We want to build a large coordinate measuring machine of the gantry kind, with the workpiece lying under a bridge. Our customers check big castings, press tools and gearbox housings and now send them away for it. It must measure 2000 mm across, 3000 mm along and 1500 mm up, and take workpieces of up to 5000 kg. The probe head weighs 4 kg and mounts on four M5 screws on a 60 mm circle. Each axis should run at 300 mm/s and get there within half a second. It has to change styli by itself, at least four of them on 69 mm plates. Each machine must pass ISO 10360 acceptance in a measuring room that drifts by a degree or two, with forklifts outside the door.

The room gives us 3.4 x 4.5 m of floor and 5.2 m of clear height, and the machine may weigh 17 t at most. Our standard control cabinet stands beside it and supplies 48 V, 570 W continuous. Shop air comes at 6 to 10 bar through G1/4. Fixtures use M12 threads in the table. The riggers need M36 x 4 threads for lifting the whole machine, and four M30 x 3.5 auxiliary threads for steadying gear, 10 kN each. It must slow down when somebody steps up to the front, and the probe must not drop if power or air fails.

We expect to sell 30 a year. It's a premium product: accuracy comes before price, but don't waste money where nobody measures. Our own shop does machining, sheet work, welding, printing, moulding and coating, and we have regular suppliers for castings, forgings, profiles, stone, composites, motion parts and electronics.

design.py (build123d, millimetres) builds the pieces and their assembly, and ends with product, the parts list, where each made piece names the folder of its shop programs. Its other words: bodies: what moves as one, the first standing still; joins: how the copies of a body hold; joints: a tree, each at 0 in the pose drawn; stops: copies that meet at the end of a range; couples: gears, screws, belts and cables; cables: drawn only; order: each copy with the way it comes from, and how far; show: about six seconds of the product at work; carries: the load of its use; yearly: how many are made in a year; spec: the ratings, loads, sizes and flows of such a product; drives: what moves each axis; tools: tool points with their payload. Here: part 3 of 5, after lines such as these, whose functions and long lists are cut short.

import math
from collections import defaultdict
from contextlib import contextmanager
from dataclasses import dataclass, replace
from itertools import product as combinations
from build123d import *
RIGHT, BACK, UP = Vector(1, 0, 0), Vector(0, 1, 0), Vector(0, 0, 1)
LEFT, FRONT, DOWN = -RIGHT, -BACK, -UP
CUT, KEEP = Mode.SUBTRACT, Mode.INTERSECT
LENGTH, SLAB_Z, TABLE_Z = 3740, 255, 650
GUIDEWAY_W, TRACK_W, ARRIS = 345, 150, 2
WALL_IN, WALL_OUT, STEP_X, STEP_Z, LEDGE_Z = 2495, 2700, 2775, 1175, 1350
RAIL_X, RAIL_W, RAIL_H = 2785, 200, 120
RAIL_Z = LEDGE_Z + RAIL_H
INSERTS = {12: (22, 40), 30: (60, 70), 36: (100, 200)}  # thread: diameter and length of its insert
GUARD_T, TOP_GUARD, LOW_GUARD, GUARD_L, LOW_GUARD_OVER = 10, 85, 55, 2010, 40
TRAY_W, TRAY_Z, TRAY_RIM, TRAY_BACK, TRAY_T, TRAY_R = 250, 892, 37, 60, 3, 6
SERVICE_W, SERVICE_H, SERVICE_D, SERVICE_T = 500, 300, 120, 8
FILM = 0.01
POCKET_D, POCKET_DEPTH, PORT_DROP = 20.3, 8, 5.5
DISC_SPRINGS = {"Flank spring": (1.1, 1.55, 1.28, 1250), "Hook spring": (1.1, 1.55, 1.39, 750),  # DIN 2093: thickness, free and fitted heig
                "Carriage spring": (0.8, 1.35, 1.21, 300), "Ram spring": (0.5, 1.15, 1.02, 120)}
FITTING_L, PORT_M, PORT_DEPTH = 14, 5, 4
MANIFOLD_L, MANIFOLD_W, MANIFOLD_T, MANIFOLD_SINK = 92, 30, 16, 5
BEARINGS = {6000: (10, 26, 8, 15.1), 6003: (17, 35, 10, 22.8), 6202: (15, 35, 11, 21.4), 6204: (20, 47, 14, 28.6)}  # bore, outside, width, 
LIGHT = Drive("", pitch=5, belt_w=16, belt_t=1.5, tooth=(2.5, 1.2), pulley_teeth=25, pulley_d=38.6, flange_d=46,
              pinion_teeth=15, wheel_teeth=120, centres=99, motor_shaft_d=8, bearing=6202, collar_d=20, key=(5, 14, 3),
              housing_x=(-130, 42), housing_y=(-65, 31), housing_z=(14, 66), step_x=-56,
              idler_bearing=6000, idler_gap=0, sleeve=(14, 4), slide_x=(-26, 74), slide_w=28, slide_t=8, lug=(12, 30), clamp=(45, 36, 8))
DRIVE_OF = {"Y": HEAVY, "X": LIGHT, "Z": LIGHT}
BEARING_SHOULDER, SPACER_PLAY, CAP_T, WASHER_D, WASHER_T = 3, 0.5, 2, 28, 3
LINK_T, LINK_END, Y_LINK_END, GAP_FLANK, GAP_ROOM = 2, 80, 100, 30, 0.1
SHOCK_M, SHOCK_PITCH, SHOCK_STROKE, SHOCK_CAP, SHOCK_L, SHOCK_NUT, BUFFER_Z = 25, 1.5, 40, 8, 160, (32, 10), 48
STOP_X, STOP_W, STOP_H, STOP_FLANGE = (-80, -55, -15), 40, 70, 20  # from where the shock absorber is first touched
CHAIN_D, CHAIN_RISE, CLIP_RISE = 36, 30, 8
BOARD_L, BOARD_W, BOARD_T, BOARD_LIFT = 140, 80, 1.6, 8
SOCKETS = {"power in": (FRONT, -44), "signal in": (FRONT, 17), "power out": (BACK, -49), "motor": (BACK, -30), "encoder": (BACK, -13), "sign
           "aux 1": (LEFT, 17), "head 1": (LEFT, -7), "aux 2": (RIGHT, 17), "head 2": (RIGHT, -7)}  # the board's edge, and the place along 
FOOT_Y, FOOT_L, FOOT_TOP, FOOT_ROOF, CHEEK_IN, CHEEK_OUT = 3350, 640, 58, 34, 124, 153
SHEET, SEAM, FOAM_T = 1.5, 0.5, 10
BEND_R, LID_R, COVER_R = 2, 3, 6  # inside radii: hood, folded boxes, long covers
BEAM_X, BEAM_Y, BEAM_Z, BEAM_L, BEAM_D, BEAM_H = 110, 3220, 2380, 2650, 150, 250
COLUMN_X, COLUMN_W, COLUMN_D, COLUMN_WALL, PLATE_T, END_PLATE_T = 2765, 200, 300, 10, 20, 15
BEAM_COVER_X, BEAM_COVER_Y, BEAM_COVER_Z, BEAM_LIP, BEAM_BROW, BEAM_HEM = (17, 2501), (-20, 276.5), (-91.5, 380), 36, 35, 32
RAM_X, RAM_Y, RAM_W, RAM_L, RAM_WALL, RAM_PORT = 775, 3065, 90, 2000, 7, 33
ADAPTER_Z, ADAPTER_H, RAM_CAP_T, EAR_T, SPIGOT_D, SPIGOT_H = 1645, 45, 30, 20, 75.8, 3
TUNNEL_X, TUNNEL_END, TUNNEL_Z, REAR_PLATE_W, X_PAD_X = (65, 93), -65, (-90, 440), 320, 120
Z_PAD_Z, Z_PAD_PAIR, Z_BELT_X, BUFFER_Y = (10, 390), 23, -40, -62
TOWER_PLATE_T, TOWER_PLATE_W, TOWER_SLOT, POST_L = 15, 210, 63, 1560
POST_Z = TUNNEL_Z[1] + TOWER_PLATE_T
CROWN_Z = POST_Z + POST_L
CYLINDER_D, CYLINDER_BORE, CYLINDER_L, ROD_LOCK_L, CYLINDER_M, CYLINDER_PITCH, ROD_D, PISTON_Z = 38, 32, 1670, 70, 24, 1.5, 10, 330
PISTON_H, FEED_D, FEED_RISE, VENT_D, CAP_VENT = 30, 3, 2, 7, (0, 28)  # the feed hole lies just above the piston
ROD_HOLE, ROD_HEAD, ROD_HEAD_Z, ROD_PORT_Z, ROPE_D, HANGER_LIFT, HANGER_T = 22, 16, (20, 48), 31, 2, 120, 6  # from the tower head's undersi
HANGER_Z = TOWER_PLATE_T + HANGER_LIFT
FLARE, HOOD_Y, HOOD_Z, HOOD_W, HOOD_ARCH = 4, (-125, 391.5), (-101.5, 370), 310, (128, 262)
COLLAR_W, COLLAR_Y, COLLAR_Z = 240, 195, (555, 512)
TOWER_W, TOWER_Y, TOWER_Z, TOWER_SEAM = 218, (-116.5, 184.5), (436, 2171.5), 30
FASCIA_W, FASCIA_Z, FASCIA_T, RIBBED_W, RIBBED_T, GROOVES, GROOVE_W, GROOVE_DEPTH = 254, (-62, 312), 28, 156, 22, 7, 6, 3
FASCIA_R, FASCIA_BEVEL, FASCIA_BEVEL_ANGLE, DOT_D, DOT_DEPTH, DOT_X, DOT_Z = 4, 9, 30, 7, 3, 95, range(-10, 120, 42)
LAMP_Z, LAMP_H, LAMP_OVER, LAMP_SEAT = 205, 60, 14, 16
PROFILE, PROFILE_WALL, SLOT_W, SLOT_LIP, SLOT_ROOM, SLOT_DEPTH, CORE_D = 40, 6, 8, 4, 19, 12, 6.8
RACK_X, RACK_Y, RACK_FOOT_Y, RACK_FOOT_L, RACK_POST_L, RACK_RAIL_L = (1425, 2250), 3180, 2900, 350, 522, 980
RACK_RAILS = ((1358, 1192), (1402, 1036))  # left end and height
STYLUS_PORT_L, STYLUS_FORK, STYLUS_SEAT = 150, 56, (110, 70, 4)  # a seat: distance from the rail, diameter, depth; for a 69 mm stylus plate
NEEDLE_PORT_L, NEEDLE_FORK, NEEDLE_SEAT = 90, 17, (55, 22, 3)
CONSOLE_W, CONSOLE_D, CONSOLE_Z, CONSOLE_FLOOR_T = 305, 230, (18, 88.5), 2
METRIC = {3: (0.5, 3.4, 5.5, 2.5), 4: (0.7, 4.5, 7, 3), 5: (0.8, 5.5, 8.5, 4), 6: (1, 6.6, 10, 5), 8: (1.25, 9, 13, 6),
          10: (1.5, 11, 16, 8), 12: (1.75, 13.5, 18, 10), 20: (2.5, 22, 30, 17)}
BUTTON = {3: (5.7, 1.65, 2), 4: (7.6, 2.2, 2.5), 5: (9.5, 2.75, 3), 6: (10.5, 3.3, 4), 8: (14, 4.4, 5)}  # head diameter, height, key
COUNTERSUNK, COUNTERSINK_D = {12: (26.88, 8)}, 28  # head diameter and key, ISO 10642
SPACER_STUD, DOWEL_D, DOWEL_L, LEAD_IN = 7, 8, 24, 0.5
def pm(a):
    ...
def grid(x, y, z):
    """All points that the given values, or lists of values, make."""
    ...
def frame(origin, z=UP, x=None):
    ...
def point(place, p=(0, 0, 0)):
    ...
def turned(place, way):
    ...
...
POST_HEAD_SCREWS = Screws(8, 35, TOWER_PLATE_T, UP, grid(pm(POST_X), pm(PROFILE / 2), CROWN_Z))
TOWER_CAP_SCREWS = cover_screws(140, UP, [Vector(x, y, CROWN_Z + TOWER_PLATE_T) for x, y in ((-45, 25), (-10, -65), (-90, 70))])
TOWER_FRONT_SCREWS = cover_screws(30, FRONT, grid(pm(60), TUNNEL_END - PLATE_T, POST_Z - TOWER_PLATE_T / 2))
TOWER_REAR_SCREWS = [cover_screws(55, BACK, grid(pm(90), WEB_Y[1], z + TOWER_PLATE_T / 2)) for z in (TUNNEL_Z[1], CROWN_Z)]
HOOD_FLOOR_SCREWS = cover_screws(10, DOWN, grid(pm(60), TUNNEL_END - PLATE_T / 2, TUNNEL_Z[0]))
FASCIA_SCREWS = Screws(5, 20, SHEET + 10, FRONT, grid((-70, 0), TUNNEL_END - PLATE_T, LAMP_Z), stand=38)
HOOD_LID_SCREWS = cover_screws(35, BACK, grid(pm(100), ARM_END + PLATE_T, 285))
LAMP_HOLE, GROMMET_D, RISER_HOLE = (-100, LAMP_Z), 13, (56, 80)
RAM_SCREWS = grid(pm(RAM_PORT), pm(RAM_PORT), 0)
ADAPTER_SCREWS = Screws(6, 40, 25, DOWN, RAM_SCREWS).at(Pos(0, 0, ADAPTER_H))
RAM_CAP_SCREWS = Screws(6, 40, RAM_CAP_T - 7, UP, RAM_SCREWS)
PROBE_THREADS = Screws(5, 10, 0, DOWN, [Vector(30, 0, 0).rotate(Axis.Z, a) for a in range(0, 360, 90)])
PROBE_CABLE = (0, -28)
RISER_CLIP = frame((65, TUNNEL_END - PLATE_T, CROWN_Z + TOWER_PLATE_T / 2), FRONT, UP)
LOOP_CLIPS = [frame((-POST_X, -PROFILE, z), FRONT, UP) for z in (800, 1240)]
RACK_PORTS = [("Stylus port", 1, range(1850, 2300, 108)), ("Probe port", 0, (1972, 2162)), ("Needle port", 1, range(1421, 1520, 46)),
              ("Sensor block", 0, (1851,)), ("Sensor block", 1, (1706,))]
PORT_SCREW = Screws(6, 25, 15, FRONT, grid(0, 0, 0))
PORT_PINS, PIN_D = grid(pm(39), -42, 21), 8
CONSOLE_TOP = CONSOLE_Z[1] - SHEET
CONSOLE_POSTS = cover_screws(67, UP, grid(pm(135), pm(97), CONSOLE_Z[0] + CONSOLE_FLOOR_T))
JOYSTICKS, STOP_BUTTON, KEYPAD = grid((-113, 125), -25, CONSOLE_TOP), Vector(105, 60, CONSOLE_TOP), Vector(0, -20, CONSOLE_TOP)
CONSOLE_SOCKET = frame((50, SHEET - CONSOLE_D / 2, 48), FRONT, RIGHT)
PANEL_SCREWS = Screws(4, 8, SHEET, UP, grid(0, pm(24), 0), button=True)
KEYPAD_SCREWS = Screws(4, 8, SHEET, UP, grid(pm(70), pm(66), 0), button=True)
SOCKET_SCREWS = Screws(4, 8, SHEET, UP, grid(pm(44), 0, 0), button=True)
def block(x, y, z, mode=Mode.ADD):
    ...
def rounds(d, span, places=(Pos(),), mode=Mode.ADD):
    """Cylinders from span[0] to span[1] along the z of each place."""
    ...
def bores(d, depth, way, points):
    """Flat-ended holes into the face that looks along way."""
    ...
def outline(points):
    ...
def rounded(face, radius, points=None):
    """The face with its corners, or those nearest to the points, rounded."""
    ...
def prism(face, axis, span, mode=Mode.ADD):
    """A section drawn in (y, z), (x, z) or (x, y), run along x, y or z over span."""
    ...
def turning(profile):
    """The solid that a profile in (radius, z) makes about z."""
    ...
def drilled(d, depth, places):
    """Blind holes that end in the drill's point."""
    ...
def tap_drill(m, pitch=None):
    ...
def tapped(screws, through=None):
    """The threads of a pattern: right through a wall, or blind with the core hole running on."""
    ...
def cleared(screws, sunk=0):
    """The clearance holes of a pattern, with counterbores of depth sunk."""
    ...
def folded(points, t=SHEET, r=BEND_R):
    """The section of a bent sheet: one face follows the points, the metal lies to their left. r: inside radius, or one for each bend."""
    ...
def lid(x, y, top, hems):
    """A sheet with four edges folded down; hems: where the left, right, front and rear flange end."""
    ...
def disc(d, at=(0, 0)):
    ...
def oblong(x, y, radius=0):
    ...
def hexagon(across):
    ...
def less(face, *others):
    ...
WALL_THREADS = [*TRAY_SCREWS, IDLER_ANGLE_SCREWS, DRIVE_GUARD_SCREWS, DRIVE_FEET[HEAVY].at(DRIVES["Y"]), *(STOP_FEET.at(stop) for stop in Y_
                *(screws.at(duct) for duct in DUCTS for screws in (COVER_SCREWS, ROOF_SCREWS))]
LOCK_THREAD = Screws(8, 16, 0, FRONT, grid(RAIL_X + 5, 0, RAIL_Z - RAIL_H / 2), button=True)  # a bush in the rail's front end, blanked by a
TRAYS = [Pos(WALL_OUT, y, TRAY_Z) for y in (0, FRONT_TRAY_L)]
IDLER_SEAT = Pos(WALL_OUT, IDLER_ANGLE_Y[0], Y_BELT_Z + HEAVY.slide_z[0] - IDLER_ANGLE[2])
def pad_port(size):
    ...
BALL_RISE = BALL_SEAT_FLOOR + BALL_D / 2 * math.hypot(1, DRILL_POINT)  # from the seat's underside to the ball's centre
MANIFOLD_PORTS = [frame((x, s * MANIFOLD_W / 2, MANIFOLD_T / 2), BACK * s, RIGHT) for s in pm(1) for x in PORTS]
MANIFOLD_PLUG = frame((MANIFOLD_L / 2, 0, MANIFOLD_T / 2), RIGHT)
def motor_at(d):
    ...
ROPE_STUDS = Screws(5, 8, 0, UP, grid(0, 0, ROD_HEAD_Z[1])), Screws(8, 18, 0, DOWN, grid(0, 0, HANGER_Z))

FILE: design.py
def profile_section(cells):
    """40 series profile, slot 8, one or two cells wide along x."""
    half = PROFILE / 2
    lip, floor = half - SLOT_LIP, half - SLOT_DEPTH
    side = [(SLOT_W / 2, half), (SLOT_W / 2, lip), (SLOT_ROOM / 2, lip), (SLOT_ROOM / 2, lip - 4), (SLOT_ROOM / 2 - 4, floor)]
    groove = outline(side + [(-x, y) for x, y in side[::-1]])
    xs = (0,) if cells == 1 else pm(half)
    grooves = [Pos(x, 0) * groove.rotate(Axis.Z, a) for x in xs for a in (0, 180)]
    grooves += [Pos(xs[0], 0) * groove.rotate(Axis.Z, 90), Pos(xs[-1], 0) * groove.rotate(Axis.Z, -90)]
    hollow = [oblong(pm(8), pm(half - PROFILE_WALL), 1)] if cells == 2 else []
    return less(oblong(pm(cells * half), pm(half), 3), *grooves, *hollow, *(disc(CORE_D, (x, 0)) for x in xs))


def make_tower_post():
    with BuildPart() as post:
        prism(profile_section(2), "z", (0, POST_L))
        for z, way in ((0, DOWN), (POST_L, UP)):
            bores(8, 24, way, grid(pm(PROFILE / 2), 0, z))  # M8
    return post.part


def make_regulator():
    with BuildPart() as regulator:
        block((-75, -45), (-68, -22), (TOWER_PLATE_T, TOWER_PLATE_T + REGULATOR_SCREWS.grip))
        rounds(22, (TOWER_PLATE_T, TOWER_PLATE_T + 70), [Pos(-60, -45, 0)])
        cleared(REGULATOR_SCREWS)
        tapped(PORT_THREAD.at(GAUGE_PORT))
    return regulator.part


def make_balance_switch():
    """In series with the Z brake's coil: the brake closes when the counterbalance loses its air"""
    with BuildPart() as switch:
        rounds(PORT_M, (-PORT_DEPTH, 0))
        prism(hexagon(14), "z", (0, 6))
        prism(oblong(pm(SWITCH_W / 2), pm(SWITCH_W / 2), 3), "z", (6, SWITCH_L))
    return switch.part


# ---------------------------------------------------------------- ram
def ram_section(stock=0):
    inner, boss = RAM_W / 2 - RAM_WALL, 2 * RAM_PORT - 13
    quarter = [(inner, boss - inner), (boss - inner, inner)]
    room = outline([Vector(p).rotate(Axis.Z, a) for a in range(0, 360, 90) for p in quarter])
    return less(oblong(pm(RAM_W / 2 + stock), pm(RAM_W / 2 + stock), 2), rounded(room, 6), *(disc(tap_drill(6), (p.X, p.Y)) for p in RAM_SCREWS))


def make_ram():
    with BuildPart() as ram:
        prism(ram_section(), "z", (0, RAM_L))
        for z, way in ((0, DOWN), (RAM_L, UP)):
            bores(6, 20, way, [p + UP * z for p in RAM_SCREWS])  # M6
    return ram.part


def make_probe_adapter():
    with BuildPart() as adapter:
        prism(oblong(pm(RAM_W / 2), pm(RAM_W / 2), 2), "z", (0, ADAPTER_H))
        rounds(SPIGOT_D - 1, (ADAPTER_H, ADAPTER_H + SPIGOT_H))
        rounds(30, (0, ADAPTER_H + SPIGOT_H), mode=CUT)
        cleared(ADAPTER_SCREWS, sunk=ADAPTER_H - ADAPTER_SCREWS.grip)
        tapped(PROBE_THREADS)
    return adapter.part


def make_probe_socket():
    with BuildPart() as socket:
        rounds(30, (2, 36))
        rounds(22, (2, 14), mode=CUT)
        block((9, 12), pm(1.5), (2, 14))  # key
    return socket.part


def make_ram_cap():
    half, tail, rear = RAM_W / 2, Z_BELT_X + LIGHT.belt_back + LINK_T, Z_BELT_Y + LIGHT.clamp[1] / 2
    plan = [(-half, -half), (-12, -half), (-12, BUFFER_Y - 12), (22, BUFFER_Y - 12), (22, -half), (half, -half), (half, half), (8, half),
            (8, rear), (tail, rear), (tail, half), (-half, half)]
    with BuildPart() as cap:
        prism(rounded(rounded(outline(plan), 7, [plan[k] for k in (1, 4, 7, 10)]), 2, [plan[k] for k in (0, 2, 3, 5, 6, 8, 11)]), "z", (0, RAM_CAP_T))
        block(pm(half), (BUFFER_Y - 12, -half), (0, RAM_CAP_T - EAR_T), CUT)  # the ear meets the two buffers
        rounds(CYLINDER_M, (0, RAM_CAP_T), mode=CUT)  # M24 x 1.5
        cleared(RAM_CAP_SCREWS, sunk=RAM_CAP_T - RAM_CAP_SCREWS.grip)
        tapped(LINK_SCREWS[LIGHT].at(within(RAM_CAP, LINKS["Z"])))
        bores(GROMMET_D, RAM_CAP_T, DOWN, [(*PROBE_CABLE, 0)])
        bores(VENT_D, RAM_CAP_T, DOWN, [(*CAP_VENT, 0)])  # lets the cylinder's spent air out of the ram
    return cap.part


def make_balance_cylinder():
    """In its head a spring-applied lock grips the rod, unless the air above the piston holds it open. The lock is drawn as one with the barrel"""
    with BuildPart() as barrel:
        rounds(CYLINDER_D, (-CYLINDER_L, 0))
        rounds(CYLINDER_M, (0, RAM_CAP_T - 1))
        rounds(CYLINDER_BORE, (10 - CYLINDER_L, -10 - ROD_LOCK_L), mode=CUT)
        rounds(ROD_D + 0.05, (-10 - ROD_LOCK_L, RAM_CAP_T), mode=CUT)
        bores(VENT_D, 10, DOWN, [(0, 0, -CYLINDER_L)])  # vents the room under the piston
    return barrel.part


ROD_PORT = frame((0, -ROD_HEAD / 2, ROD_PORT_Z), FRONT, RIGHT)


def make_balance_rod():
    """Hollow: the air enters at its head and reaches the room above the piston through it."""
    piston = PISTON_Z - CROWN_Z
    with BuildPart() as rod:
        rounds(CYLINDER_BORE - 0.05, (piston, piston + PISTON_H))
        rounds(ROD_D, (piston, ROD_HEAD_Z[0]))
        prism(hexagon(ROD_HEAD), "z", ROD_HEAD_Z)
        rounds(5.5, (piston + PISTON_H, ROD_PORT_Z + 3), mode=CUT)
        rounds(PORT_M, (-ROD_HEAD / 2, 0), [ROD_PORT], CUT)
        tapped(ROPE_STUDS[0], ROPE_STUDS[0].depth)
        rounds(FEED_D, pm(ROD_D), [frame((0, 0, piston + PISTON_H + FEED_RISE), RIGHT)], CUT)
    return rod.part


# ---------------------------------------------------------------- carriage covers
SPLAY = math.tan(math.radians(FLARE))
HOOD_FACE = TUNNEL_END - PLATE_T - FASCIA_SCREWS.stand  # inside of the front panel


def flared(front_width, y, front=HOOD_Y[0]):
    """Half the width, at y, of a cover that widens toward the beam."""
    return front_width / 2 + (y - front) * SPLAY


def make_hood_front():
    face, (low, shoulder), inset = HOOD_FACE - SHEET, HOOD_Z, 3
    half, collar, rear = HOOD_W / 2, COLLAR_W / 2, HOOD_ARCH[0]
    edge = [(half, low), (half, shoulder), (collar, shoulder), (collar, COLLAR_Z[0])]
    floor = [(half - inset, face), (flared(HOOD_W, rear) - inset, rear), (RAM_W / 2 + 5, rear), (RAM_W / 2 + 5, -RAM_W / 2 - 5)]
    with BuildPart() as front:
        prism(folded([(face, low + 20), (face, low), (face + 20, low)]), "x", pm(half - inset))
        prism(outline([(x, max(z, low + SHEET + BEND_R)) for x, z in edge + [(-x, z) for x, z in edge[::-1]]]), "y", (face, HOOD_FACE))
        prism(outline([(x, max(y, face + 20)) for x, y in floor + [(-x, y) for x, y in floor[::-1]]]), "z", (low, low + SHEET))
        cleared(HOOD_FLOOR_SCREWS)
        cleared(FASCIA_SCREWS)
        bores(GROMMET_D, SHEET, BACK, [(LAMP_HOLE[0], HOOD_FACE, LAMP_HOLE[1])])
    return front.part


def make_right_hood_cheek():
    """Drawn square to its own length; it stands splayed by FLARE."""
    (low, shoulder), inward, (arch_y, arch_z) = HOOD_Z, (COLLAR_W - HOOD_W) / 2, HOOD_ARCH
    along = lambda y: (y - HOOD_FACE) / math.cos(math.radians(FLARE))
    length, collar_end, set_back = along(HOOD_Y[1]), along(COLLAR_Y), inward * SPLAY
    with BuildPart() as cheek:
        prism(folded([(0, low), (0, shoulder), (inward, shoulder), (inward, COLLAR_Z[0])]), "y", (set_back, length))
        prism(oblong((along(arch_y), length + 20), (low - 20, arch_z), 8), "x", (-SHEET, 0), CUT)  # arch over the beam
        prism(outline([(set_back, COLLAR_Z[0]), (collar_end, COLLAR_Z[1]), (collar_end, shoulder - SHEET), (length, shoulder - SHEET), (length, COLLAR_Z[0])]),
              "x", (inward - SHEET, inward + BEND_R + 0.5), CUT)
        prism(outline([(0, set_back), (0, 0), (-SHEET - BEND_R, 0), (inward + BEND_R, set_back)]), "z", (low, COLLAR_Z[0]), CUT)
    return cheek.part


def make_left_hood_cheek():
    with BuildPart() as cheek:
        add(make_right_hood_cheek())
        mirror(about=Plane.YZ, mode=Mode.REPLACE)
    return cheek.part


def make_hood_lid():
    top, rear = HOOD_Z[1], HOOD_Y[1]
    front_half, rear_half = (flared(COLLAR_W, y) - 2.5 for y in (COLLAR_Y, rear))
    with BuildPart() as part:
        prism(folded([(rear, HOOD_ARCH[1]), (rear, top), (COLLAR_Y, top), (COLLAR_Y, COLLAR_Z[1])]), "x", pm(front_half))
        prism(outline([(-front_half, COLLAR_Y + 5), (front_half, COLLAR_Y + 5), (rear_half, rear - 5), (-rear_half, rear - 5)]), "z", (top - SHEET, top))
        cleared(HOOD_LID_SCREWS)
    return part.part


def tower_plan():
    front, rear = (flared(TOWER_W, y, TOWER_Y[0]) for y in TOWER_Y)
    return [(-rear, TOWER_Y[1]), (-front, TOWER_Y[0]), (front, TOWER_Y[0]), (rear, TOWER_Y[1])]


def shortened(a, b, by):
    """The point a, moved toward b."""
    return Vector(a) + (Vector(b) - Vector(a)).normalized() * by


def make_tower_front_cover():
    a, b, c, d = tower_plan()
    with BuildPart() as cover:
        prism(folded([shortened(a, b, SHEET + SEAM), b, c, shortened(c, d, TOWER_SEAM)], r=COVER_R), "z", (TOWER_Z[0], TOWER_Z[1] - SHEET))
        cleared(TOWER_FRONT_SCREWS)
    return cover.part


def make_tower_rear_cover():
    a, _, c, d = tower_plan()
    with BuildPart() as cover:
        prism(folded([shortened(c, d, TOWER_SEAM + SEAM), d, a], r=COVER_R), "z", (TOWER_Z[0], TOWER_Z[1] - SHEET - SEAM))
        for screws in TOWER_REAR_SCREWS:
            cleared(screws)
    return cover.part


def make_tower_lid():
    with BuildPart() as part:
        prism(rounded(outline(tower_plan()), COVER_R + SHEET, tower_plan()[1:]), "z", (TOWER_Z[1] - SHEET, TOWER_Z[1]))
        cleared(TOWER_CAP_SCREWS)
    return part.part


FASCIA = frame((0, HOOD_FACE - SHEET, 0), FRONT, RIGHT)
RIBBED_X = (-FASCIA_W / 2, RIBBED_W - FASCIA_W / 2)
GROOVE_X = [RIBBED_X[0] + RIBBED_W * (k + 1) / (GROOVES + 1) for k in range(GROOVES)]
LAMP_SPAN = (LAMP_Z - LAMP_H / 2, LAMP_Z + LAMP_H / 2)


def make_fascia():
    with BuildPart() as fascia:
        prism(oblong(pm(FASCIA_W / 2), FASCIA_Z, FASCIA_R), "z", (0, FASCIA_T))
        block(RIBBED_X, FASCIA_Z, (RIBBED_T, FASCIA_T), CUT)
        for x in GROOVE_X:
            block((x - GROOVE_W / 2, x + GROOVE_W / 2), FASCIA_Z, (RIBBED_T - GROOVE_DEPTH, RIBBED_T), CUT)
        prism(rounded(oblong((RIBBED_X[0] - 20, RIBBED_X[1]), LAMP_SPAN), 7), "z", (LAMP_SEAT, FASCIA_T), CUT)
        cleared(FASCIA_SCREWS.at(FASCIA.inverse()), sunk=LAMP_SEAT)
        bores(GROMMET_D, LAMP_SEAT, DOWN, [(*LAMP_HOLE, 0)])
        foot, drop = FASCIA_Z[0], FASCIA_BEVEL * math.tan(math.radians(FASCIA_BEVEL_ANGLE))
        prism(outline([(foot, FASCIA_T - drop), (foot + FASCIA_BEVEL, FASCIA_T), (foot, FASCIA_T)]), "x", pm(FASCIA_W / 2), CUT)
        drilled(DOT_D, DOT_DEPTH, [Pos(DOT_X, z, FASCIA_T) for z in DOT_Z])
    return fascia.part


def make_grommet():
    with BuildPart() as grommet:
        add(turning([(2.25, -2), (8.5, -2), (8.5, 0), (GROMMET_D / 2 + 0.1, 0), (GROMMET_D / 2 + 0.1, 6), (2.25, 6)]))
    return grommet.part


def make_signal_lamp():
    low, high = LAMP_SPAN[0] + SEAM, LAMP_SPAN[1] - SEAM
    with BuildPart() as lamp:
        prism(rounded(oblong((low, high), (LAMP_SEAT, 44)), 21, [(low, 44), (high, 44)]), "x", (RIBBED_X[0] - LAMP_OVER, RIBBED_X[1]))
        prism(oblong((RIBBED_X[0] - LAMP_OVER, RIBBED_X[1] - SEAM), (low, high), 7), "z", (LAMP_SEAT, 44), KEEP)
    return lamp.part


# ---------------------------------------------------------------- stylus rack
RACK_POST_SCREW = Screws(8, 25, PROFILE_WALL, DOWN, grid(0, 0, PROFILE))
RACK_RAIL_SCREW = Screws(6, 35, 24.5, FRONT, grid(0, -PROFILE / 2, 0), button=True)  # its head lies under the slot's floor
RACK_FOOT_FRAMES = [Pos(x, RACK_Y, TABLE_Z) for x in RACK_X]


def make_rack_foot():
    start = RACK_FOOT_Y - RACK_Y
    with BuildPart() as foot:
        prism(Pos(0, PROFILE / 2) * profile_section(2), "y", (start, start + RACK_FOOT_L))
        cleared(RACK_POST_SCREW)
        bores(14, PROFILE_WALL, DOWN, [(0, 0, 0)])  # lets the screw in
        cleared(replace(RACK_FEET, points=RACK_FEET.points[:2]).at(RACK_FOOT_FRAMES[0].inverse()), sunk=PROFILE)
    return foot.part


def make_rack_post():
    with BuildPart() as post:
        prism(profile_section(1), "z", (0, RACK_POST_L))
        bores(8, 24, DOWN, [(0, 0, 0)])  # M8
    return post.part


def rack_rail(left_end):
    places = [Pos(x - left_end, PROFILE, 0) for x in RACK_X]
    with BuildPart() as rail:
        prism(profile_section(1), "x", (0, RACK_RAIL_L))
        for place in places:
            cleared(RACK_RAIL_SCREW.at(place), sunk=PROFILE)
    return rail.part


def make_upper_rack_rail():
    return rack_rail(RACK_RAILS[0][0])


def make_lower_rack_rail():
    return rack_rail(RACK_RAILS[1][0])


def make_end_cap(cells):
    with BuildPart() as cap:
        prism(oblong(pm(cells * PROFILE / 2), pm(PROFILE / 2), 3), "z", (0, 4))
        rounds(CORE_D + 0.08, (-10, 0), [Pos(x, 0, 0) for x in ((0,) if cells == 1 else pm(PROFILE / 2))])
    return cap.part


def make_slot_nut():
    """Its origin lies in the profile's face."""
    section = outline([(-3.8, -1), (3.8, -1), (3.8, -SLOT_LIP), (7, -SLOT_LIP), (7, -8), (4, -11), (-4, -11), (-7, -8), (-7, -SLOT_LIP), (-3.8, -SLOT_LIP)])
    with BuildPart() as nut:
        prism(section, "x", pm(10))
        bores(6, 11, UP, [(0, 0, 0)])
    return nut.part


def fork(w, length, t, corner, gap, root, seat):
    """What it holds is lowered into the seat, and can't slide out of it."""
    reach, d, depth = seat
    with BuildPart() as port:
        prism(less(oblong(pm(w / 2), (-length, 0), corner), oblong(pm(gap / 2), (-2 * length, -PORT_SCREW.grip), root)), "z", pm(t / 2))
        bores(d, depth, UP, [(0, -reach, t / 2)])
        cleared(PORT_SCREW)
    return port.part


def make_stylus_port():
    return fork(106, STYLUS_PORT_L, 25, 6, STYLUS_FORK, 26, STYLUS_SEAT)


def make_probe_port():
    with BuildPart() as port:
        prism(less(oblong(pm(50), (-60, 0), 4), oblong(pm(26), (-100, -PORT_SCREW.grip), 12)), "z", pm(21))
        cleared(PORT_SCREW)
        drilled(PIN_D, 16, [Pos(p) for p in PORT_PINS])
    return port.part


def make_port_pin():
    with BuildPart() as pin:
        add(turning([(0, -14), (3.5, -14), (PIN_D / 2 - 0.02, -13), (PIN_D / 2 - 0.02, 0), (7, 0), (7, 70), (5, 72), (0, 72)]))
    return pin.part


def make_needle_port():
    return fork(28, NEEDLE_PORT_L, 20, 3, NEEDLE_FORK, 3.5, NEEDLE_SEAT)


def make_sensor_block():
    with BuildPart() as part:
        prism(outline([(0, -35), (0, 55), (-30, 55), (-60, 35), (-60, -35)]), "x", pm(20))
        cleared(PORT_SCREW, sunk=60)
    return part.part


# ---------------------------------------------------------------- console
def make_console_shell():
    with BuildPart() as shell:
        lid(pm(CONSOLE_W / 2), pm(CONSOLE_D / 2), CONSOLE_Z[1], [CONSOLE_Z[0]] * 4)
        bores(34, SHEET, DOWN, [*JOYSTICKS, STOP_BUTTON])
        prism(Pos(KEYPAD.X, KEYPAD.Y) * oblong(pm(76), pm(58), 3), "z", (CONSOLE_TOP, CONSOLE_Z[1]), CUT)
        extrude(CONSOLE_SOCKET * oblong(pm(36), pm(14), 3), SHEET, dir=FRONT, mode=CUT)
        for screws in (CONSOLE_POSTS, KEYPAD_SCREWS.at(Pos(KEYPAD)), SOCKET_SCREWS.at(CONSOLE_SOCKET), *(PANEL_SCREWS.at(Pos(p)) for p in (*JOYSTICKS, STOP_BUTTON))):
            cleared(screws)
    return shell.part


def make_console_floor():
    with BuildPart() as floor:
        prism(oblong(pm(CONSOLE_W / 2 - 2), pm(CONSOLE_D / 2 - 2), 4), "z", (CONSOLE_Z[0], CONSOLE_Z[0] + CONSOLE_FLOOR_T))
        bores(METRIC[5][1], CONSOLE_FLOOR_T, UP, CONSOLE_POSTS.points)
    return floor.part


def make_console_foot():
    with BuildPart() as foot:
        add(turning([(0, 0), (11, 0), (14, CONSOLE_Z[0]), (0, CONSOLE_Z[0])]))
        bores(5, 8, UP, [(0, 0, CONSOLE_Z[0])])
    return foot.part


def panel_unit(head):
    with BuildPart() as unit:
        block(pm(19), pm(29), (-40, 0))
        add(turning(head))
        tapped(PANEL_SCREWS)
    return unit.part


def make_joystick():
    return panel_unit([(0, 0), (16, 0), (16, 8), (7, 34), (7, 42), (11, 52), (11, 70), (7, 76), (0, 76)])


def make_stop_button():
    return panel_unit([(0, 0), (16, 0), (16, 5), (10, 5), (10, 12), (16, 12), (16, 20), (12, 24), (0, 24)])


def make_keypad():
    with BuildPart() as keypad:
        block(pm(80), pm(72), (-16, 0))
        prism(oblong(pm(75), pm(57), 3), "z", (0, 2.5))
        block(pm(60), (14, 50), (2, 2.5), CUT)  # display
        with Locations((0, -22, 2.5)), GridLocations(20, 18, 7, 3):
            Box(14, 12, 2)
        tapped(KEYPAD_SCREWS)
    return keypad.part


def make_console_socket():
    with BuildPart() as socket:
        block(pm(50), pm(17), (-16, 0))
        prism(oblong(pm(35), pm(13), 3), "z", (0, 10))
        tapped(SOCKET_SCREWS)
    return socket.part


# ---------------------------------------------------------------- standard parts
def make_screw(m, length):
    _, _, head, key = METRIC[m]
    with BuildPart() as screw:
        add(turning([(0, -length), (0.4 * m, -length), (m / 2, 0.1 * m - length), (m / 2, 0), (head / 2, 0), (head / 2, 0.9 * m), (head / 2 - 0.1 * m, m), (0, m)]))
        prism(hexagon(key), "z", (0.45 * m, m), CUT)
    return screw.part


def make_button_screw(m, length):
    head, height, key = BUTTON[m]
    with BuildPart() as screw:
        add(turning([(0, -length), (0.4 * m, -length), (m / 2, 0.1 * m - length), (m / 2, 0), (head / 2, 0), (head / 2, 0.15 * height),
                     (0.42 * head, 0.55 * height), (0.62 * key, height), (0, height)]))
        prism(hexagon(key), "z", (0.3 * height, height), CUT)
    return screw.part


def make_countersunk_screw(m, length):
    head, key = COUNTERSUNK[m]
    with BuildPart() as screw:
        add(turning([(0, -length), (0.4 * m, -length), (m / 2, 0.1 * m - length), (m / 2, (m - head) / 2), (head / 2, 0), (0, 0)]))
        prism(hexagon(key), "z", (-0.36 * m, 0), CUT)
    return screw.part


def make_spacer(m, length):
    with BuildPart() as spacer:
        prism(hexagon(METRIC[m][2] // 1), "z", (0, length))
        rounds(m, (-SPACER_STUD, 0))
        bores(m, min(length - 2, 12), UP, [(0, 0, length)])
    return spacer.part


def make_nut(m, across, height):
    with BuildPart() as nut:
        prism(less(hexagon(across), disc(m)), "z", (0, height))
    return nut.part


def make_rod_nut():
    with BuildPart() as nut:
        add(make_nut(8, 13, 6.8))
        prism(less(disc(12), disc(8)), "z", (6.8, 9.2))
    return nut.part


def make_clinch_nut():
    shank, sunk, body, height = CLINCH
    with BuildPart() as nut:
        rounds(shank, (-sunk, 0))
        rounds(body, (0, height))
        rounds(TRAY_HEM_SCREWS.m, (-sunk, height), mode=CUT)
    return nut.part


def make_ring(bore, outside, width):
    with BuildPart() as ring:
        prism(less(disc(outside), disc(bore)), "z", (0, width))
    return ring.part


def make_inner_ring(size):
    """Balls, cage and seals are left out"""
    bore, _, width, inner = BEARINGS[size]
    return make_ring(bore, inner, width)


def make_outer_ring(size):
    _, outside, width, inner = BEARINGS[size]
    return make_ring(inner + 0.1, outside, width)


def make_dowel():
    r = DOWEL_D / 2
    with BuildPart() as dowel:
        add(turning([(0, 0), (r - 0.8, 0), (r, 0.8), (r, DOWEL_L - 0.8), (r - 0.8, DOWEL_L), (0, DOWEL_L)]))
    return dowel.part


def make_set_screw(m, length):
    with BuildPart() as screw:
        add(turning([(0, 0), (m / 2, 0), (m / 2, 0.12 * m - length), (0.38 * m, -length), (0, -length)]))
        prism(hexagon(m / 2), "z", (-length / 2, 0), CUT)
    return screw.part


# ---------------------------------------------------------------- putting it together, step by step
places, bodies, joins, order = defaultdict(list), defaultdict(list), [], []
bench = {"body": "base", "steps": order, "groups": 0}


def tidy(v):
    return [round(c, 3) + 0.0 for c in Vector(v)]


def copy_of(piece, place, body=None):
    places[piece].append(place)
    name = f"{piece}-{len(places[piece])}"
    bodies[body or bench["body"]].append(name)
    return name


def step(names, way, travel):
    bench["steps"].append({"put": names, "from": tidy(way), "travel": travel})


def fit(piece, place, way=UP, travel=60, body=None, to=None, by=None):
    """Puts one copy; way is where it comes from, in its own frame. It is joined to the copy 'to' by 'by'."""
    name = copy_of(piece, place, body)
    step([name], turned(place, way), travel)
    if to:
        joins.append([name, to, by])
    return name


def fit_all(piece, many, way=UP, travel=60, body=None, to=None, by=None):
    names = [copy_of(piece, place, body) for place in many]
    step(names, turned(many[0], way), travel)
    joins.extend([name, to, by] for name in names if to)
    return names


def lay_on(piece, place):
    bench["steps"].append({"put": [copy_of(piece, place)], "in_place": "wound"})


def slide_in(piece, place, *moves):
    """The moves lead from its place outward."""
    name = copy_of(piece, place)
    bench["steps"].append({"put": [name], "path": [tidy(move) for move in moves]})
    return name


def screw(screws, place=Pos(), sunk=0):
    kind = f"{'Button screw' if screws.button else 'Screw'} M{screws.m}x{screws.length}"
    return fit_all(kind, screws.at(place).frames(screws.stand + screws.grip), UP, screws.length + sunk + 2)


def spacers(screws, place):
    return fit_all(f"Spacer M{screws.m}x{screws.stand}", screws.at(place).frames(), UP, SPACER_STUD + 2)


def dowels(points, way, place, to, through=0):
    fit_all("Dowel", [place * frame(p - way * DOWEL_L / 2, way) for p in points], UP, DOWEL_L + through, to=to, by="press")


@contextmanager
def group(name, way=UP, travel=60, path=None):
    """What is fitted inside is built on the bench, and then put in as one."""
    bench["groups"] += 1
    outer, label = bench["steps"], f"{name} {bench['groups']}"
    bench["steps"] = []
    yield
    outer.append({"group": label, "steps": bench["steps"]})
    outer.append({"put": ["@" + label], **({"path": [tidy(p) for p in path]} if path else {"from": tidy(way), "travel": travel})})
    bench["steps"] = outer


@contextmanager
def on(body):
    outer, bench["body"] = bench["body"], body
    yield
    bench["body"] = outer


def air_bearings(pads, parent, slide=LEFT, travel=160):
    """Each pad slides in along its guide. Its stud then runs into the seat, sets the guide's place or the spring's height, and is locked by the nut."""
    for pad in pads:
        place = parent * pad.place * Pos(0, 0, FILM)
        floor = place * Pos(0, 0, pad.size.t - POCKET_DEPTH)
        seat = floor * Pos(0, 0, DISC_SPRINGS[pad.spring][2] if pad.spring else 0)
        with group("air pad", turned(place, slide) if slide is LEFT else slide(pad), travel):
            fit(f"{pad.size.name} pad", place)
            fit("Fitting 4", place * pad_port(pad.size), UP, 10)
            if pad.spring:
                fit(pad.spring, floor, UP, 10)
            fit("Ball seat", seat, UP, 10)
        fit("Long ball stud" if pad.nut > 60 else "Ball stud", seat * Pos(0, 0, BALL_RISE), UP, pad.nut)
        fit("Lock nut", parent * pad.place * Pos(0, 0, pad.nut), UP, 20)


def manifold(axis, mains=(), spare=(), way=UP, travel=30):
    place = MANIFOLDS[axis]
    with group("manifold", turned(place, way), travel):
        block_name = fit("Manifold", place)
        for hole in (MANIFOLD_PLUG, Rot(0, 0, 180) * MANIFOLD_PLUG, *(MANIFOLD_PORTS[k] for k in spare)):
            fit("Gallery plug", place * hole, UP, 8, to=block_name, by="glue")  # thread sealant
        for k, port in enumerate(MANIFOLD_PORTS):
            if k not in spare:
                fit("Fitting 6" if k in mains else "Fitting 4", place * port, UP, 8)
    screw(MANIFOLD_FEET, place, MANIFOLD_SINK)


def bearing(size, place, inner_body, outer_body, travel):
    inner, outer = copy_of(f"Bearing {size} inner ring", place, inner_body), copy_of(f"Bearing {size} outer ring", place, outer_body)
    step([inner, outer], turned(place, UP), travel)
    return inner, outer


def drive(axis, way=BACK, travel=150):
    d, place, shaft, rotor = DRIVE_OF[axis], DRIVES[axis], f"{axis} shaft", f"{axis} rotor"
    low, high = (place * Pos(0, 0, z) for z in d.bearing_z)
    with group(f"{axis} drive", turned(place, way), travel):
        fit(d.piece("Drive housing"), place)
        rings = [bearing(d.bearing, low, shaft, None, d.top)]
        for piece, body in (("Bearing spacer", shaft), ("Outer spacer", None)):
            fit(d.piece(piece), low * Pos(0, 0, BEARINGS[d.bearing][2]), UP, d.top, body)
        rings.append(bearing(d.bearing, high, shaft, None, d.top))
        fit(d.piece("Bearing cap"), place, UP, 10)
        screw(CAP_SCREWS[d], place)
        with on(shaft):
            name = fit(d.piece("Drive shaft"), place, DOWN, d.wheel_z[1])
            joins.extend([inner, name, "press"] for inner, _ in rings)
            fit_all(d.piece("Key"), [place * Pos(0, 0, z) for z in d.key_z], RIGHT, 6)
            fit(d.piece("Belt pulley"), place, DOWN, d.pulley_w + 8)
            fit(d.piece("Reducer wheel"), place, UP, 30)
            for screws in SHAFT_SCREWS[d]:
                fit("Shaft washer", screws.at(place).frames(1)[0], UP, 10)
                joins.append([*screw(screws, place), name, "glue"])  # thread locker
        motor = place * motor_at(d)
        step([copy_of(f"{axis} motor", motor), copy_of(f"{axis} motor shaft", motor, rotor)], turned(place, DOWN), 40)
        screw(MOTOR_SCREWS[d], motor)
        pinion = fit(d.piece("Motor pinion"), motor, UP, 30, rotor)
        fit("Set screw", motor * SET_SCREW[d], UP, 8, rotor, pinion, "glue")  # thread locker
        lay_on(d.piece("Reducer belt"), place)
    screw(DRIVE_FEET[d], place)

def idler(axis):
    """Its slide's screws are only nipped until the belt is tensioned."""
    d, place, wheel_body = DRIVE_OF[axis], IDLERS[axis], f"{axis} idler"
    if axis == "Z":
        fit("Z idler slide", place, UP, 30)
        fit_all("Shaft washer", Z_SLIDE_SCREWS.at(place).frames(Z_SLIDE_SCREWS.grip - WASHER_T), UP, 10)
        screw(Z_SLIDE_SCREWS, place)
        fit("Z tension lug", place, UP, 30)
        screw(Z_LUG_FEET, place)
    else:
        fit(d.piece("Idler slide"), place, UP, 30)
        screw(SLIDE_FEET[d], place)
        fit(d.piece("Tension lug"), place, UP, 30)
        screw(LUG_FEET[d], place)
    sides, gap = (place * Rot(180, 0, 0), place), d.idler_gap / 2
    with group("idler", turned(place, UP), 30):
        wheel = fit(d.piece("Idler wheel"), place, body=wheel_body)
        first = sides[0] * Pos(0, 0, gap) if gap else place * Pos(0, 0, -d.idler_half)
        joins.append([bearing(d.idler_bearing, first, None, wheel_body, 24)[1], wheel, "press"])
        if gap:
            fit(d.piece("Idler spacer"), place * Pos(0, 0, -gap), UP, 50)
        joins.append([bearing(d.idler_bearing, place * Pos(0, 0, gap), None, wheel_body, 24)[1], wheel, "press"])
        for side in sides:
            fit(d.piece("Idler sleeve"), side, UP, 15)
    screw(AXLE_SCREW[d], place)


def belt(axis):
    start, end = IDLERS[axis].position, DRIVES[axis].position
    lay_on(f"{axis} belt", frame(start, turned(IDLERS[axis], UP), end - start))
    if axis == "Z":  # its screw goes down through the opening of the tower's base
        screws = Z_TENSION_SCREW.at(IDLERS[axis])
        jack = slide_in(f"Screw M{screws.m}x{screws.length}", screws.frames(screws.grip)[0], UP * 90, BACK * 150)
        joins.append([jack, "Z tension lug-1", "glue"])  # thread locker
    else:
        screw(TENSION_SCREW[DRIVE_OF[axis]], IDLERS[axis])


def link(axis):
    d = DRIVE_OF[axis]
    fit(d.piece("Belt link"), LINKS[axis], DOWN, 20)
    screw(LINK_SCREWS[d], LINKS[axis])


def clamp(axis, *way_out):
    """It goes in sideways between the belt's two runs, and closes on the teeth."""
    d = DRIVE_OF[axis]
    slide_in(d.piece("Belt clamp"), LINKS[axis], turned(LINKS[axis], DOWN * 6), *way_out)
    screw(CLAMP_SCREWS[d], LINKS[axis])


def stop(place):
    fit("Stop block", place, UP, 80)
    screw(STOP_FEET, place)
    fit("Large buffer", place * SHOCK, DOWN, 2 - STOP_X[0])
    fit("Buffer nut", place * SHOCK * Pos(0, 0, STOP_X[0] - SHOCK_NUT[1]), DOWN, 100)


def duct(piece, screws):
    for place in DUCTS:
        fit(piece, place, RIGHT, 140)
        screw(screws, place)


def scale_bar(axis, carrier):
    fit(f"{axis} scale", HEADS[axis], UP, 10, to=carrier, by="glue")  # bonded at one point, and on elastic tape from there


def read_head(axis):
    fit("Head block", HEADS[axis], FRONT, 20)
    fit("Read head", HEADS[axis], FRONT, 20)
    screw(HEAD_FEET, HEADS[axis])


def board(name):
    spacers(BOARD_FEET, BOARDS[name])
    fit("Junction board", BOARDS[name] * Pos(0, 0, BOARD_LIFT), UP, 20)
    screw(BOARD_FEET, BOARDS[name])


def chain_end(name):
    fit("Chain end", CHAIN_ENDS[name], UP, 20)
    screw(CHAIN_SCREWS[name])


def build_base():
    for k, place in enumerate(DAMPERS):
        fit("Floor plate", place)
        fit("Air damper", place)
        screw(DAMPER_FEET, place)
        if k < 3:
            fit("Valve bracket", place)
            screw(VALVE_BRACKET_FEET, place)
            fit("Levelling valve", place)
            screw(VALVE_SCREWS, place)
    with group("granite", UP, 300):
        table = fit("Granite table", Pos())
        guideway = fit("Granite guideway", Pos(), LEFT, to=table, by="glue")
        wall = fit("Granite wall", Pos(), RIGHT, to=table, by="glue")
        screw(WALL_BOLTS)
        for piece, spots, stone in (("Clamping insert", CLAMPING_SPOTS, table), ("Lifting insert", LIFTING_SPOTS, table),
                                    ("Auxiliary insert", TRACK_SPOTS, guideway), ("Auxiliary insert", LEDGE_SPOTS, wall)):
            fit_all(piece, [Pos(p) for p in spots], UP, INSERTS[36][1] + 10, to=stone, by="glue")
        screw(LOCK_THREAD)
        fit("Scanner bracket", SCANNER, DOWN)
        screw(SCANNER_FEET, SCANNER)
        for saddle in SADDLES:
            fit("Cable saddle", saddle, UP, 10)
            screw(SADDLE_SCREW, saddle)
    joins.extend([table, f"Air damper-{k + 1}", "rests"] for k in range(len(DAMPERS)))
    fit("Laser scanner", SCANNER, FRONT, 170)
    screw(SCANNER_SCREWS, SCANNER)
    fit("Service plate", SERVICE)
    screw(SERVICE_FEET, SERVICE)
    for piece, screws in (("Air unit", AIR_UNIT_SCREWS), ("Main plug", PLUG_SCREWS)):
        fit(piece, SERVICE)
        screw(screws, SERVICE)
    board("base")
    spacers(SERVICE_COVER_SCREWS, SERVICE)
    fit("Service cover", SERVICE, UP, 140)
    screw(SERVICE_COVER_SCREWS, SERVICE)
    for piece, place, screws in zip(("Front tray", "Rear tray"), TRAYS, TRAY_SCREWS):
        fit(piece, place, RIGHT)
        screw(screws)
    chain_end("tray")
    scale_bar("Y", wall)
    with group("idler seat", RIGHT, 120):
        fit("Idler angle", IDLER_SEAT)
        idler("Y")
    screw(IDLER_ANGLE_SCREWS)
    drive("Y")
    duct("Belt roof", ROOF_SCREWS)
    belt("Y")
    for piece, place, screws, path in (("Drive guard", DRIVE_GUARD, DRIVE_GUARD_SCREWS, [RIGHT * 175]), ("Idler guard", IDLER_SEAT, IDLER_GUARD_SCREWS, [UP, FRONT * 180])):
        spacers(screws, Pos())
        slide_in(piece, place, *path)
        screw(screws)
    for place in Y_STOPS:
        stop(place)


def build_bridge():
    with group("foot", UP, 220):
        foot = fit("Drive foot", FOOT)
        manifold("Y", mains=(3, 9))
        dowels(COLUMN_DOWELS, UP, COLUMN, foot)
        dowels(HOOK_DOWELS, DOWN, FOOT, foot)
    air_bearings(FOOT_PADS, FOOT)
    with group("hook", path=[DOWN * 14, RIGHT * 220]):
        fit("Hook plate", FOOT)
        read_head("Y")
        with group("arm", DOWN, 20):
            fit("Drive arm", FOOT)
            link("Y")
            chain_end("arm")
        screw(ARM_SCREWS, FOOT)
    screw(HOOK_SCREWS, FOOT)
    air_bearings(HOOK_PADS, FOOT)
    clamp("Y", FRONT * 80, DOWN * 68, RIGHT * 200)
    with on("base"):
        duct("Belt cover", COVER_SCREWS)

    with group("right leg", UP, 100):
        flange = fit("Column flange", COLUMN)
        column = fit("Column", COLUMN, to=flange, by="weld")
        seat = fit("Beam seat", COLUMN, to=column, by="weld")
        fit("Right end plate", BEAM, to=seat, by="weld")
    screw(COLUMN_SCREWS, COLUMN)
    spacers(FOOT_CAP_SCREWS, FOOT)
    with group("foot housing", UP, 1400):
        skirt = fit("Foot skirt", FOOT)
        fit("Foot cap", FOOT, to=skirt, by="weld")
    screw(FOOT_CAP_SCREWS, FOOT)
    board("bridge")

    with group("beam", UP, 300):
        beam = fit("Beam", BEAM)
        fit("Beam strip", BEAM, FRONT, 20, to=beam, by="glue")
        scale_bar("X", beam)
        idler("X")
        for place in X_STOPS:
            stop(place)
    screw(BEAM_SCREWS[1], BEAM)
    screw(SEAT_SCREWS, BEAM)
    with group("left leg", LEFT, 200):
        sole = fit("Leg sole", LEG)
        tube = fit("Leg tube", LEG, to=sole, by="weld")
        fit("Left end plate", BEAM, RIGHT, to=tube, by="weld")
    screw(BEAM_SCREWS[0], BEAM)
    air_bearings(LEG_PADS, LEG)
    for screws, points in zip(BEAM_SCREWS, BEAM_DOWELS):
        dowels(points, screws.way, BEAM, beam, END_PLATE_T)
    drive("X", UP, 260)
    belt("X")
    with on("carriage"):
        with group("dog", BACK, 60):
            fit("Belt dog", CARRIAGE)
            link("X")
        clamp("X", BACK * 41)


def build_carriage():
    with group("carriage", FRONT, 320):
        carriage = fit("Carriage", CARRIAGE)
        dowels(REAR_DOWELS, BACK, CARRIAGE, carriage)
        dowels(FRONT_DOWELS, FRONT, CARRIAGE, carriage)
        manifold("X", mains=(11,))
        idler("Z")
        read_head("Z")
        with on("ram"), group("ram", FRONT, 150):
            ram = fit("Ram", RAM * Pos(0, 0, ADAPTER_H))
            scale_bar("Z", ram)
            adapter = fit("Probe adapter", RAM, DOWN)
            screw(ADAPTER_SCREWS, RAM)
            fit("Probe socket", RAM, DOWN, to=adapter, by="glue")
            with group("counterbalance", UP, CYLINDER_L + 20):
                cap = fit("Ram cap", RAM_CAP)
                fit("Grommet", RAM_CAP * frame((*PROBE_CABLE, RAM_CAP_T), DOWN), DOWN, 10, to=cap, by="press")
                step([copy_of("Balance cylinder", RAM_CAP), copy_of("Balance rod", TOWER_HEAD, "carriage")], DOWN, 750)
                link("Z")
            screw(RAM_CAP_SCREWS, RAM_CAP)
        with group("front plate", FRONT, 40):
            fit("Front plate", CARRIAGE)
            manifold("Z", spare=(4,))
        screw(FRONT_SCREWS, CARRIAGE)
        air_bearings(Z_REAR_PADS + Z_SIDE_PADS + Z_FRONT_PADS, CARRIAGE, travel=110)
    with group("rear plate", BACK, 110):
        fit("Rear plate", CARRIAGE)
        read_head("X")
        chain_end("carriage")
    screw(REAR_SCREWS, CARRIAGE)
    screw(DOG_SCREWS, CARRIAGE)
    air_bearings(X_PADS + REAR_PADS, CARRIAGE, slide=lambda pad: RIGHT * math.copysign(1, pad.place.position.X))

    with group("tower", FRONT, 240):
        fit("Tower base", CARRIAGE)
        left, _ = fit_all("Tower post", [CARRIAGE * frame((x, 0, POST_Z), UP, BACK) for x in pm(POST_X)])
        fit_all("Cable clip", [CARRIAGE * place for place in LOOP_CLIPS], UP, 10, to=left, by="glue")
        screw(POST_FOOT_SCREWS, CARRIAGE)
        fit("Buffer", CARRIAGE * Pos(0, BUFFER_Y, POST_Z), UP, 12)
    screw(TOWER_SCREWS, CARRIAGE)
    with group("tower head", UP, 60):
        head = fit("Tower head", TOWER_HEAD)
        fit("Cable clip", CARRIAGE * RISER_CLIP, UP, 10, to=head, by="glue")
        fit("Buffer", TOWER_HEAD * frame((10, BUFFER_Y, 0), DOWN), UP, 12)
    screw(POST_HEAD_SCREWS, CARRIAGE)
    fit("Fitting 4", TOWER_HEAD * ROD_PORT, UP, 10)
    fit("Hanger rope", TOWER_HEAD, UP, 12)
    spacers(HANGER_SCREWS, TOWER_HEAD)
    fit("Hanger bar", TOWER_HEAD, UP, 25)
    screw(HANGER_SCREWS, TOWER_HEAD)
    fit("Rod nut", TOWER_HEAD * Pos(0, 0, HANGER_Z + HANGER_T), UP, 20)
    fit("Regulator", TOWER_HEAD)
    screw(REGULATOR_SCREWS, TOWER_HEAD)
    fit("Balance switch", TOWER_HEAD * GAUGE_PORT, UP, 10)
    drive("Z")
    belt("Z")
    with on("ram"):
        clamp("Z", BACK * 41)
    board("carriage")


def cover_carriage():
    for screws in (TOWER_CAP_SCREWS, TOWER_FRONT_SCREWS, *TOWER_REAR_SCREWS, HOOD_FLOOR_SCREWS, FASCIA_SCREWS, HOOD_LID_SCREWS):
        spacers(screws, CARRIAGE)
    with group("tower cover", path=[UP, FRONT * 330]):
        front = fit("Tower front cover", CARRIAGE)
        fit("Tower lid", CARRIAGE, to=front, by="weld")
    fit("Tower rear cover", CARRIAGE, BACK, 290)
    for screws in (TOWER_CAP_SCREWS, TOWER_FRONT_SCREWS, *TOWER_REAR_SCREWS):
        screw(screws, CARRIAGE)
    with group("hood", FRONT, 540):
        front = fit("Hood front", CARRIAGE)
        for s, side in zip(pm(1), ("Left", "Right")):
            fit(f"{side} hood cheek", CARRIAGE * Pos(s * HOOD_W / 2, HOOD_FACE, 0) * Rot(0, 0, -s * FLARE), BACK, to=front, by="weld")
        fit("Grommet", CARRIAGE * FASCIA * Pos(*LAMP_HOLE, -SHEET), DOWN, 10, to=front, by="press")
    screw(HOOD_FLOOR_SCREWS, CARRIAGE)
    fascia = fit("Fascia", CARRIAGE * FASCIA)
    screw(FASCIA_SCREWS, CARRIAGE)
    fit("Signal lamp", CARRIAGE * FASCIA, to=fascia, by="glue")  # on hook-and-loop tape, so that it lifts off the fascia's screws
    fit("Hood lid", CARRIAGE, BACK, 220)
    screw(HOOD_LID_SCREWS, CARRIAGE)


def cover_bridge():
    for screws in BEAM_COVER_SCREWS:
        spacers(screws, BEAM)
    with group("beam tray", DOWN, 120):
        tray = fit("Beam tray", BEAM)
        fit_all("Clinch nut", [BEAM * frame(p + FRONT * SHEET, FRONT) for p in TRAY_HEM_SCREWS.points], UP, 5, to=tray, by="press")
        chain_end("beam")
    screw(BEAM_COVER_SCREWS[0], BEAM)
    with group("beam cover", BACK, 80):
        cover = fit("Beam cover", BEAM)
        fit("Beam lining", BEAM, FRONT, 20, to=cover, by="glue")
    screw(BEAM_COVER_SCREWS[1], BEAM)
    screw(TRAY_HEM_SCREWS, BEAM)
    for screws, place in ((RIGHT_FRONT_SCREWS, COLUMN), (RIGHT_REAR_SCREWS, COLUMN), (LEFT_FRONT_SCREWS, LEG), (LEFT_REAR_SCREWS, LEG)):
        spacers(screws, place)
    with group("right front cover", FRONT, 540):
        front = fit("Right front cover", COLUMN)
        fit("Right leg lid", COLUMN, to=front, by="weld")
    screw(RIGHT_FRONT_SCREWS, COLUMN)
    with group("right rear cover", BACK, 380):
        rear = fit("Right rear cover", COLUMN)
        fit("Right leg lining", COLUMN, RIGHT, to=rear, by="glue")
    screw(RIGHT_REAR_SCREWS, COLUMN)
    with group("left front cover", FRONT, 360):
        front = fit("Left front cover", LEG)
        fit("Left leg lid", LEG, to=front, by="weld")
    screw(LEFT_FRONT_SCREWS, LEG)
    with group("left rear cover", BACK, 330):
        rear = fit("Left rear cover", LEG)
        fit("Left leg lining", LEG, RIGHT, to=rear, by="glue")
        fit("Side knob", LEG * KNOB_SCREW.frames()[0], DOWN)
        screw(KNOB_SCREW, LEG)
    screw(LEFT_REAR_SCREWS, LEG)


def build_rack():
    rail_y, posts = RACK_Y - PROFILE, [place * Pos(0, 0, PROFILE) for place in RACK_FOOT_FRAMES]
    for place, post in zip(RACK_FOOT_FRAMES, posts):
        with group("rack post", UP, 60):
            foot = fit("Rack foot", place)
            fit("Rack post", post)
            screw(RACK_POST_SCREW, place, PROFILE)
            for y, way in ((RACK_FOOT_Y, FRONT), (RACK_FOOT_Y + RACK_FOOT_L, BACK)):
                fit("Wide end cap", frame((place.position.X, y, TABLE_Z + PROFILE / 2), way, RIGHT), UP, 15, to=foot, by="press")
            for _, z in RACK_RAILS[::-1]:
                fit("Slot nut", frame((place.position.X, RACK_Y - PROFILE / 2, z), FRONT, UP), RIGHT, 220)
    screw(RACK_FEET, sunk=PROFILE)
    for k, ((start, z), piece) in enumerate(zip(RACK_RAILS, ("Upper rack rail", "Lower rack rail"))):
        rail = fit(piece, Pos(start, rail_y, z), FRONT)
        for x in RACK_X:
            screw(RACK_RAIL_SCREW, Pos(x, RACK_Y, z), PROFILE)
        ports = sorted((x, name) for name, level, xs in RACK_PORTS if level == k for x in xs)
        for x, name in ports[::-1]:
            place = Pos(x, rail_y - PROFILE / 2, z)
            fit("Slot nut", place * frame((0, 0, 0), FRONT, RIGHT), LEFT, x - start + 20)
            port = fit(name, place, FRONT)
            screw(PORT_SCREW, place)
            if name == "Probe port":
                fit_all("Port pin", [place * Pos(p) for p in PORT_PINS], to=port, by="glue")  # retaining compound
        for x, way in ((start, LEFT), (start + RACK_RAIL_L, RIGHT)):
            fit("End cap", frame((x, rail_y, z), way, BACK), UP, 15, to=rail, by="press")


def build_console():
    with group("console", UP, 100):
        fit("Console shell", CONSOLE)
        for piece, place, screws in (*(("Joystick", Pos(p), PANEL_SCREWS) for p in JOYSTICKS), ("Stop button", Pos(STOP_BUTTON), PANEL_SCREWS),
                                     ("Console socket", CONSOLE_SOCKET, SOCKET_SCREWS), ("Keypad", Pos(KEYPAD), KEYPAD_SCREWS)):
            fit(piece, CONSOLE * place, DOWN, 12 if piece == "Console socket" else 90)
            screw(screws, CONSOLE * place)
        with group("console floor", DOWN, 80):
            fit("Console floor", CONSOLE)
            spacers(CONSOLE_POSTS, CONSOLE)
            feet = fit_all("Console foot", [CONSOLE * Pos(p.X, p.Y, 0) for p in CONSOLE_POSTS.points], DOWN, 10)
        screw(CONSOLE_POSTS, CONSOLE)
    joins.extend([foot, "Granite guideway-1" if place.position.X < GUIDEWAY_W else "Granite table-1", "rests"] for foot, place in zip(feet, places["Console foot"]))


def lay_out_table():
    table = "Granite table-1"
    fit("Fixture plate", FIXTURE, UP, 60)
    fit_all("Fixture screw", FIXTURE_SCREWS.at(FIXTURE).frames(FIXTURE_SCREWS.grip), UP, FIXTURE_SCREWS.length + 2)
    fit("Temperature sensor", Pos(1969, 3510, TABLE_Z), to=table, by="rests")
    fit("Upper edge guard", Pos(WALL_IN - GUARD_L, 0, TABLE_Z), FRONT + UP, to=table, by="glue")
    fit("Lower edge guard", Pos(WALL_IN + LOW_GUARD_OVER, 0, SLAB_Z) * Rot(0, 180, 0), FRONT + UP, to=table, by="glue")


build_base()
with on("bridge"):
    build_bridge()
with on("carriage"):
    build_carriage()
    cover_carriage()
with on("bridge"):
    cover_bridge()
build_rack()
build_console()
lay_out_table()


# ---------------------------------------------------------------- cables and hoses
POWER, SIGNAL, MOTOR, LEAD, MAIN_HOSE, HOSE = ((10, "#d9731a rubber"), (9, "#3f7a4a rubber"), (6, "#d9731a rubber"), (4, "black rubber"),
                                               (6, "#3f7fc4 plastic"), (4, "#3f7fc4 plastic"))
CHAIN = (CHAIN_D, "black plastic")  # an energy chain of links, drawn as a smooth hose
BEND_RATIO, SOCKET_Z = 3.5, BOARD_LIFT + BOARD_T + 4.4


def run(body, *points, place=Pos()):
    return [(body, point(place, p)) for p in points]


def cable(kind, *runs):
    """A cable along the corners of its runs, each corner rounded. A corner given as (body, point, radius) has a radius of its own."""
    (d, finish), corners = kind, [corner for part in runs for corner in part]
    ways = [(b[1] - a[1]).normalized() for a, b in zip(corners, corners[1:])]
    through = [(corners[0][0], corners[0][1], ways[0])]
    for (body, p, *radius), before, after in zip(corners[1:], ways, ways[1:]):
        reach = (radius[0] if radius else BEND_RATIO * d) * math.tan(math.radians(before.get_angle(after)) / 2)
        for q, way in ((p - before * reach, before), (p + after * reach, after)):
            if (q - through[-1][1]).length > 0.5:
                through.append((body, q, way))
    if (corners[-1][1] - through[-1][1]).length > 0.5:
        through.append((corners[-1][0], corners[-1][1], ways[-1]))
    return {"d": d, "finish": finish, "through": [[body, tidy(p), tidy(way)] for body, p, way in through]}


def socket_at(name):
    edge, along = SOCKETS[name]
    return Vector(edge.X * BOARD_L / 2 if edge.X else along, edge.Y * BOARD_W / 2 if edge.Y else along, SOCKET_Z)


def plug(where, name, out=0):
    """The mouth of a socket on one of the three boards, and the corner that lies out mm before it."""
    mouth = socket_at(name)
    return run(where, *([mouth, mouth + SOCKETS[name][0] * out] if out else [mouth]), place=BOARDS[where])


def outlet(axis, k):
    return point(MANIFOLDS[axis] * MANIFOLD_PORTS[k], (0, 0, FITTING_L))


def chain_axis(name, along=0, across=(0, 0)):
    return point(CHAIN_ENDS[name], (along, across[0], CHAIN_RISE + across[1]))


def loop(fixed, moving, bodies_of, reach, shift=Vector()):
    """An energy chain's two corners: it runs on from its fixed end to reach, and comes back to its moving end."""
    ends = [chain_axis(name) + shift for name in (fixed, moving)]
    way, radius = turned(CHAIN_ENDS[fixed], RIGHT), (ends[1].Z - ends[0].Z) / 2
    return [(body, end + way * (reach + radius - end.dot(way)), radius) for body, end in zip(bodies_of, ends)]


Y_LOOP, X_LOOP = ("tray", "arm", ("base", "bridge"), 3440), ("beam", "carriage", ("bridge", "carriage"), 1640)
LANES = (12.5, 2.5, -6, -12.5)  # side by side in the chains: signals, power, bearing air, balance air
TURN_RISE = 45  # the leads climb as they turn back from the Y chain's moving end
REAR_Y, TRAY_LEADS_Z, BEAM_LEADS_Z = LENGTH + SERVICE_T + SOCKET_Z, TRAY_Z + 8, BEAM_Z + BEAM_COVER_Z[0] + 8
FOOT_GAP_X, OVER_FOOT_Z, ARM_LEADS_Z = RAIL_X + CHEEK_OUT + 9, RAIL_Z + FOOT_TOP + 28, chain_axis("arm").Z + TURN_RISE
OVER_ARM_Z, BESIDE_WALL_X, BEFORE_TOWER_Y, VALVE_Z = 335, 118, -109, CROWN_Z + ROD_PORT_Z

def y_trunk(lane, start):
    """From the service box along the tray, through the Y chain, to the gap between the foot and its skirt."""
    x, across, last = WALL_OUT + 15 * (lane + 1), RIGHT * LANES[lane], start[-1][1]
    fixed, moving, turn, out = chain_axis("tray") + across, chain_axis("arm") + across, 1760 + 15 * lane, 3300 - 15 * lane
    return [*start, *run("base", (x, last.Y, last.Z), (x, last.Y, TRAY_LEADS_Z), (x, turn, TRAY_LEADS_Z), (fixed.X, turn, fixed.Z)),
            *loop(*Y_LOOP, across), *run("bridge", (moving.X, out, moving.Z), (FOOT_GAP_X, out, ARM_LEADS_Z + 15 * lane))]


def up_the_leg(lane, x, y):
    return run("bridge", (FOOT_GAP_X, y, ARM_LEADS_Z + 15 * lane), (FOOT_GAP_X, y, OVER_FOOT_Z), (x, y, OVER_FOOT_Z), (x, y, 1760))


def into_leg(lane, y, socket):
    mouth = plug("bridge", socket, 60)
    return up_the_leg(lane, mouth[1][1].X, y) + mouth[::-1]
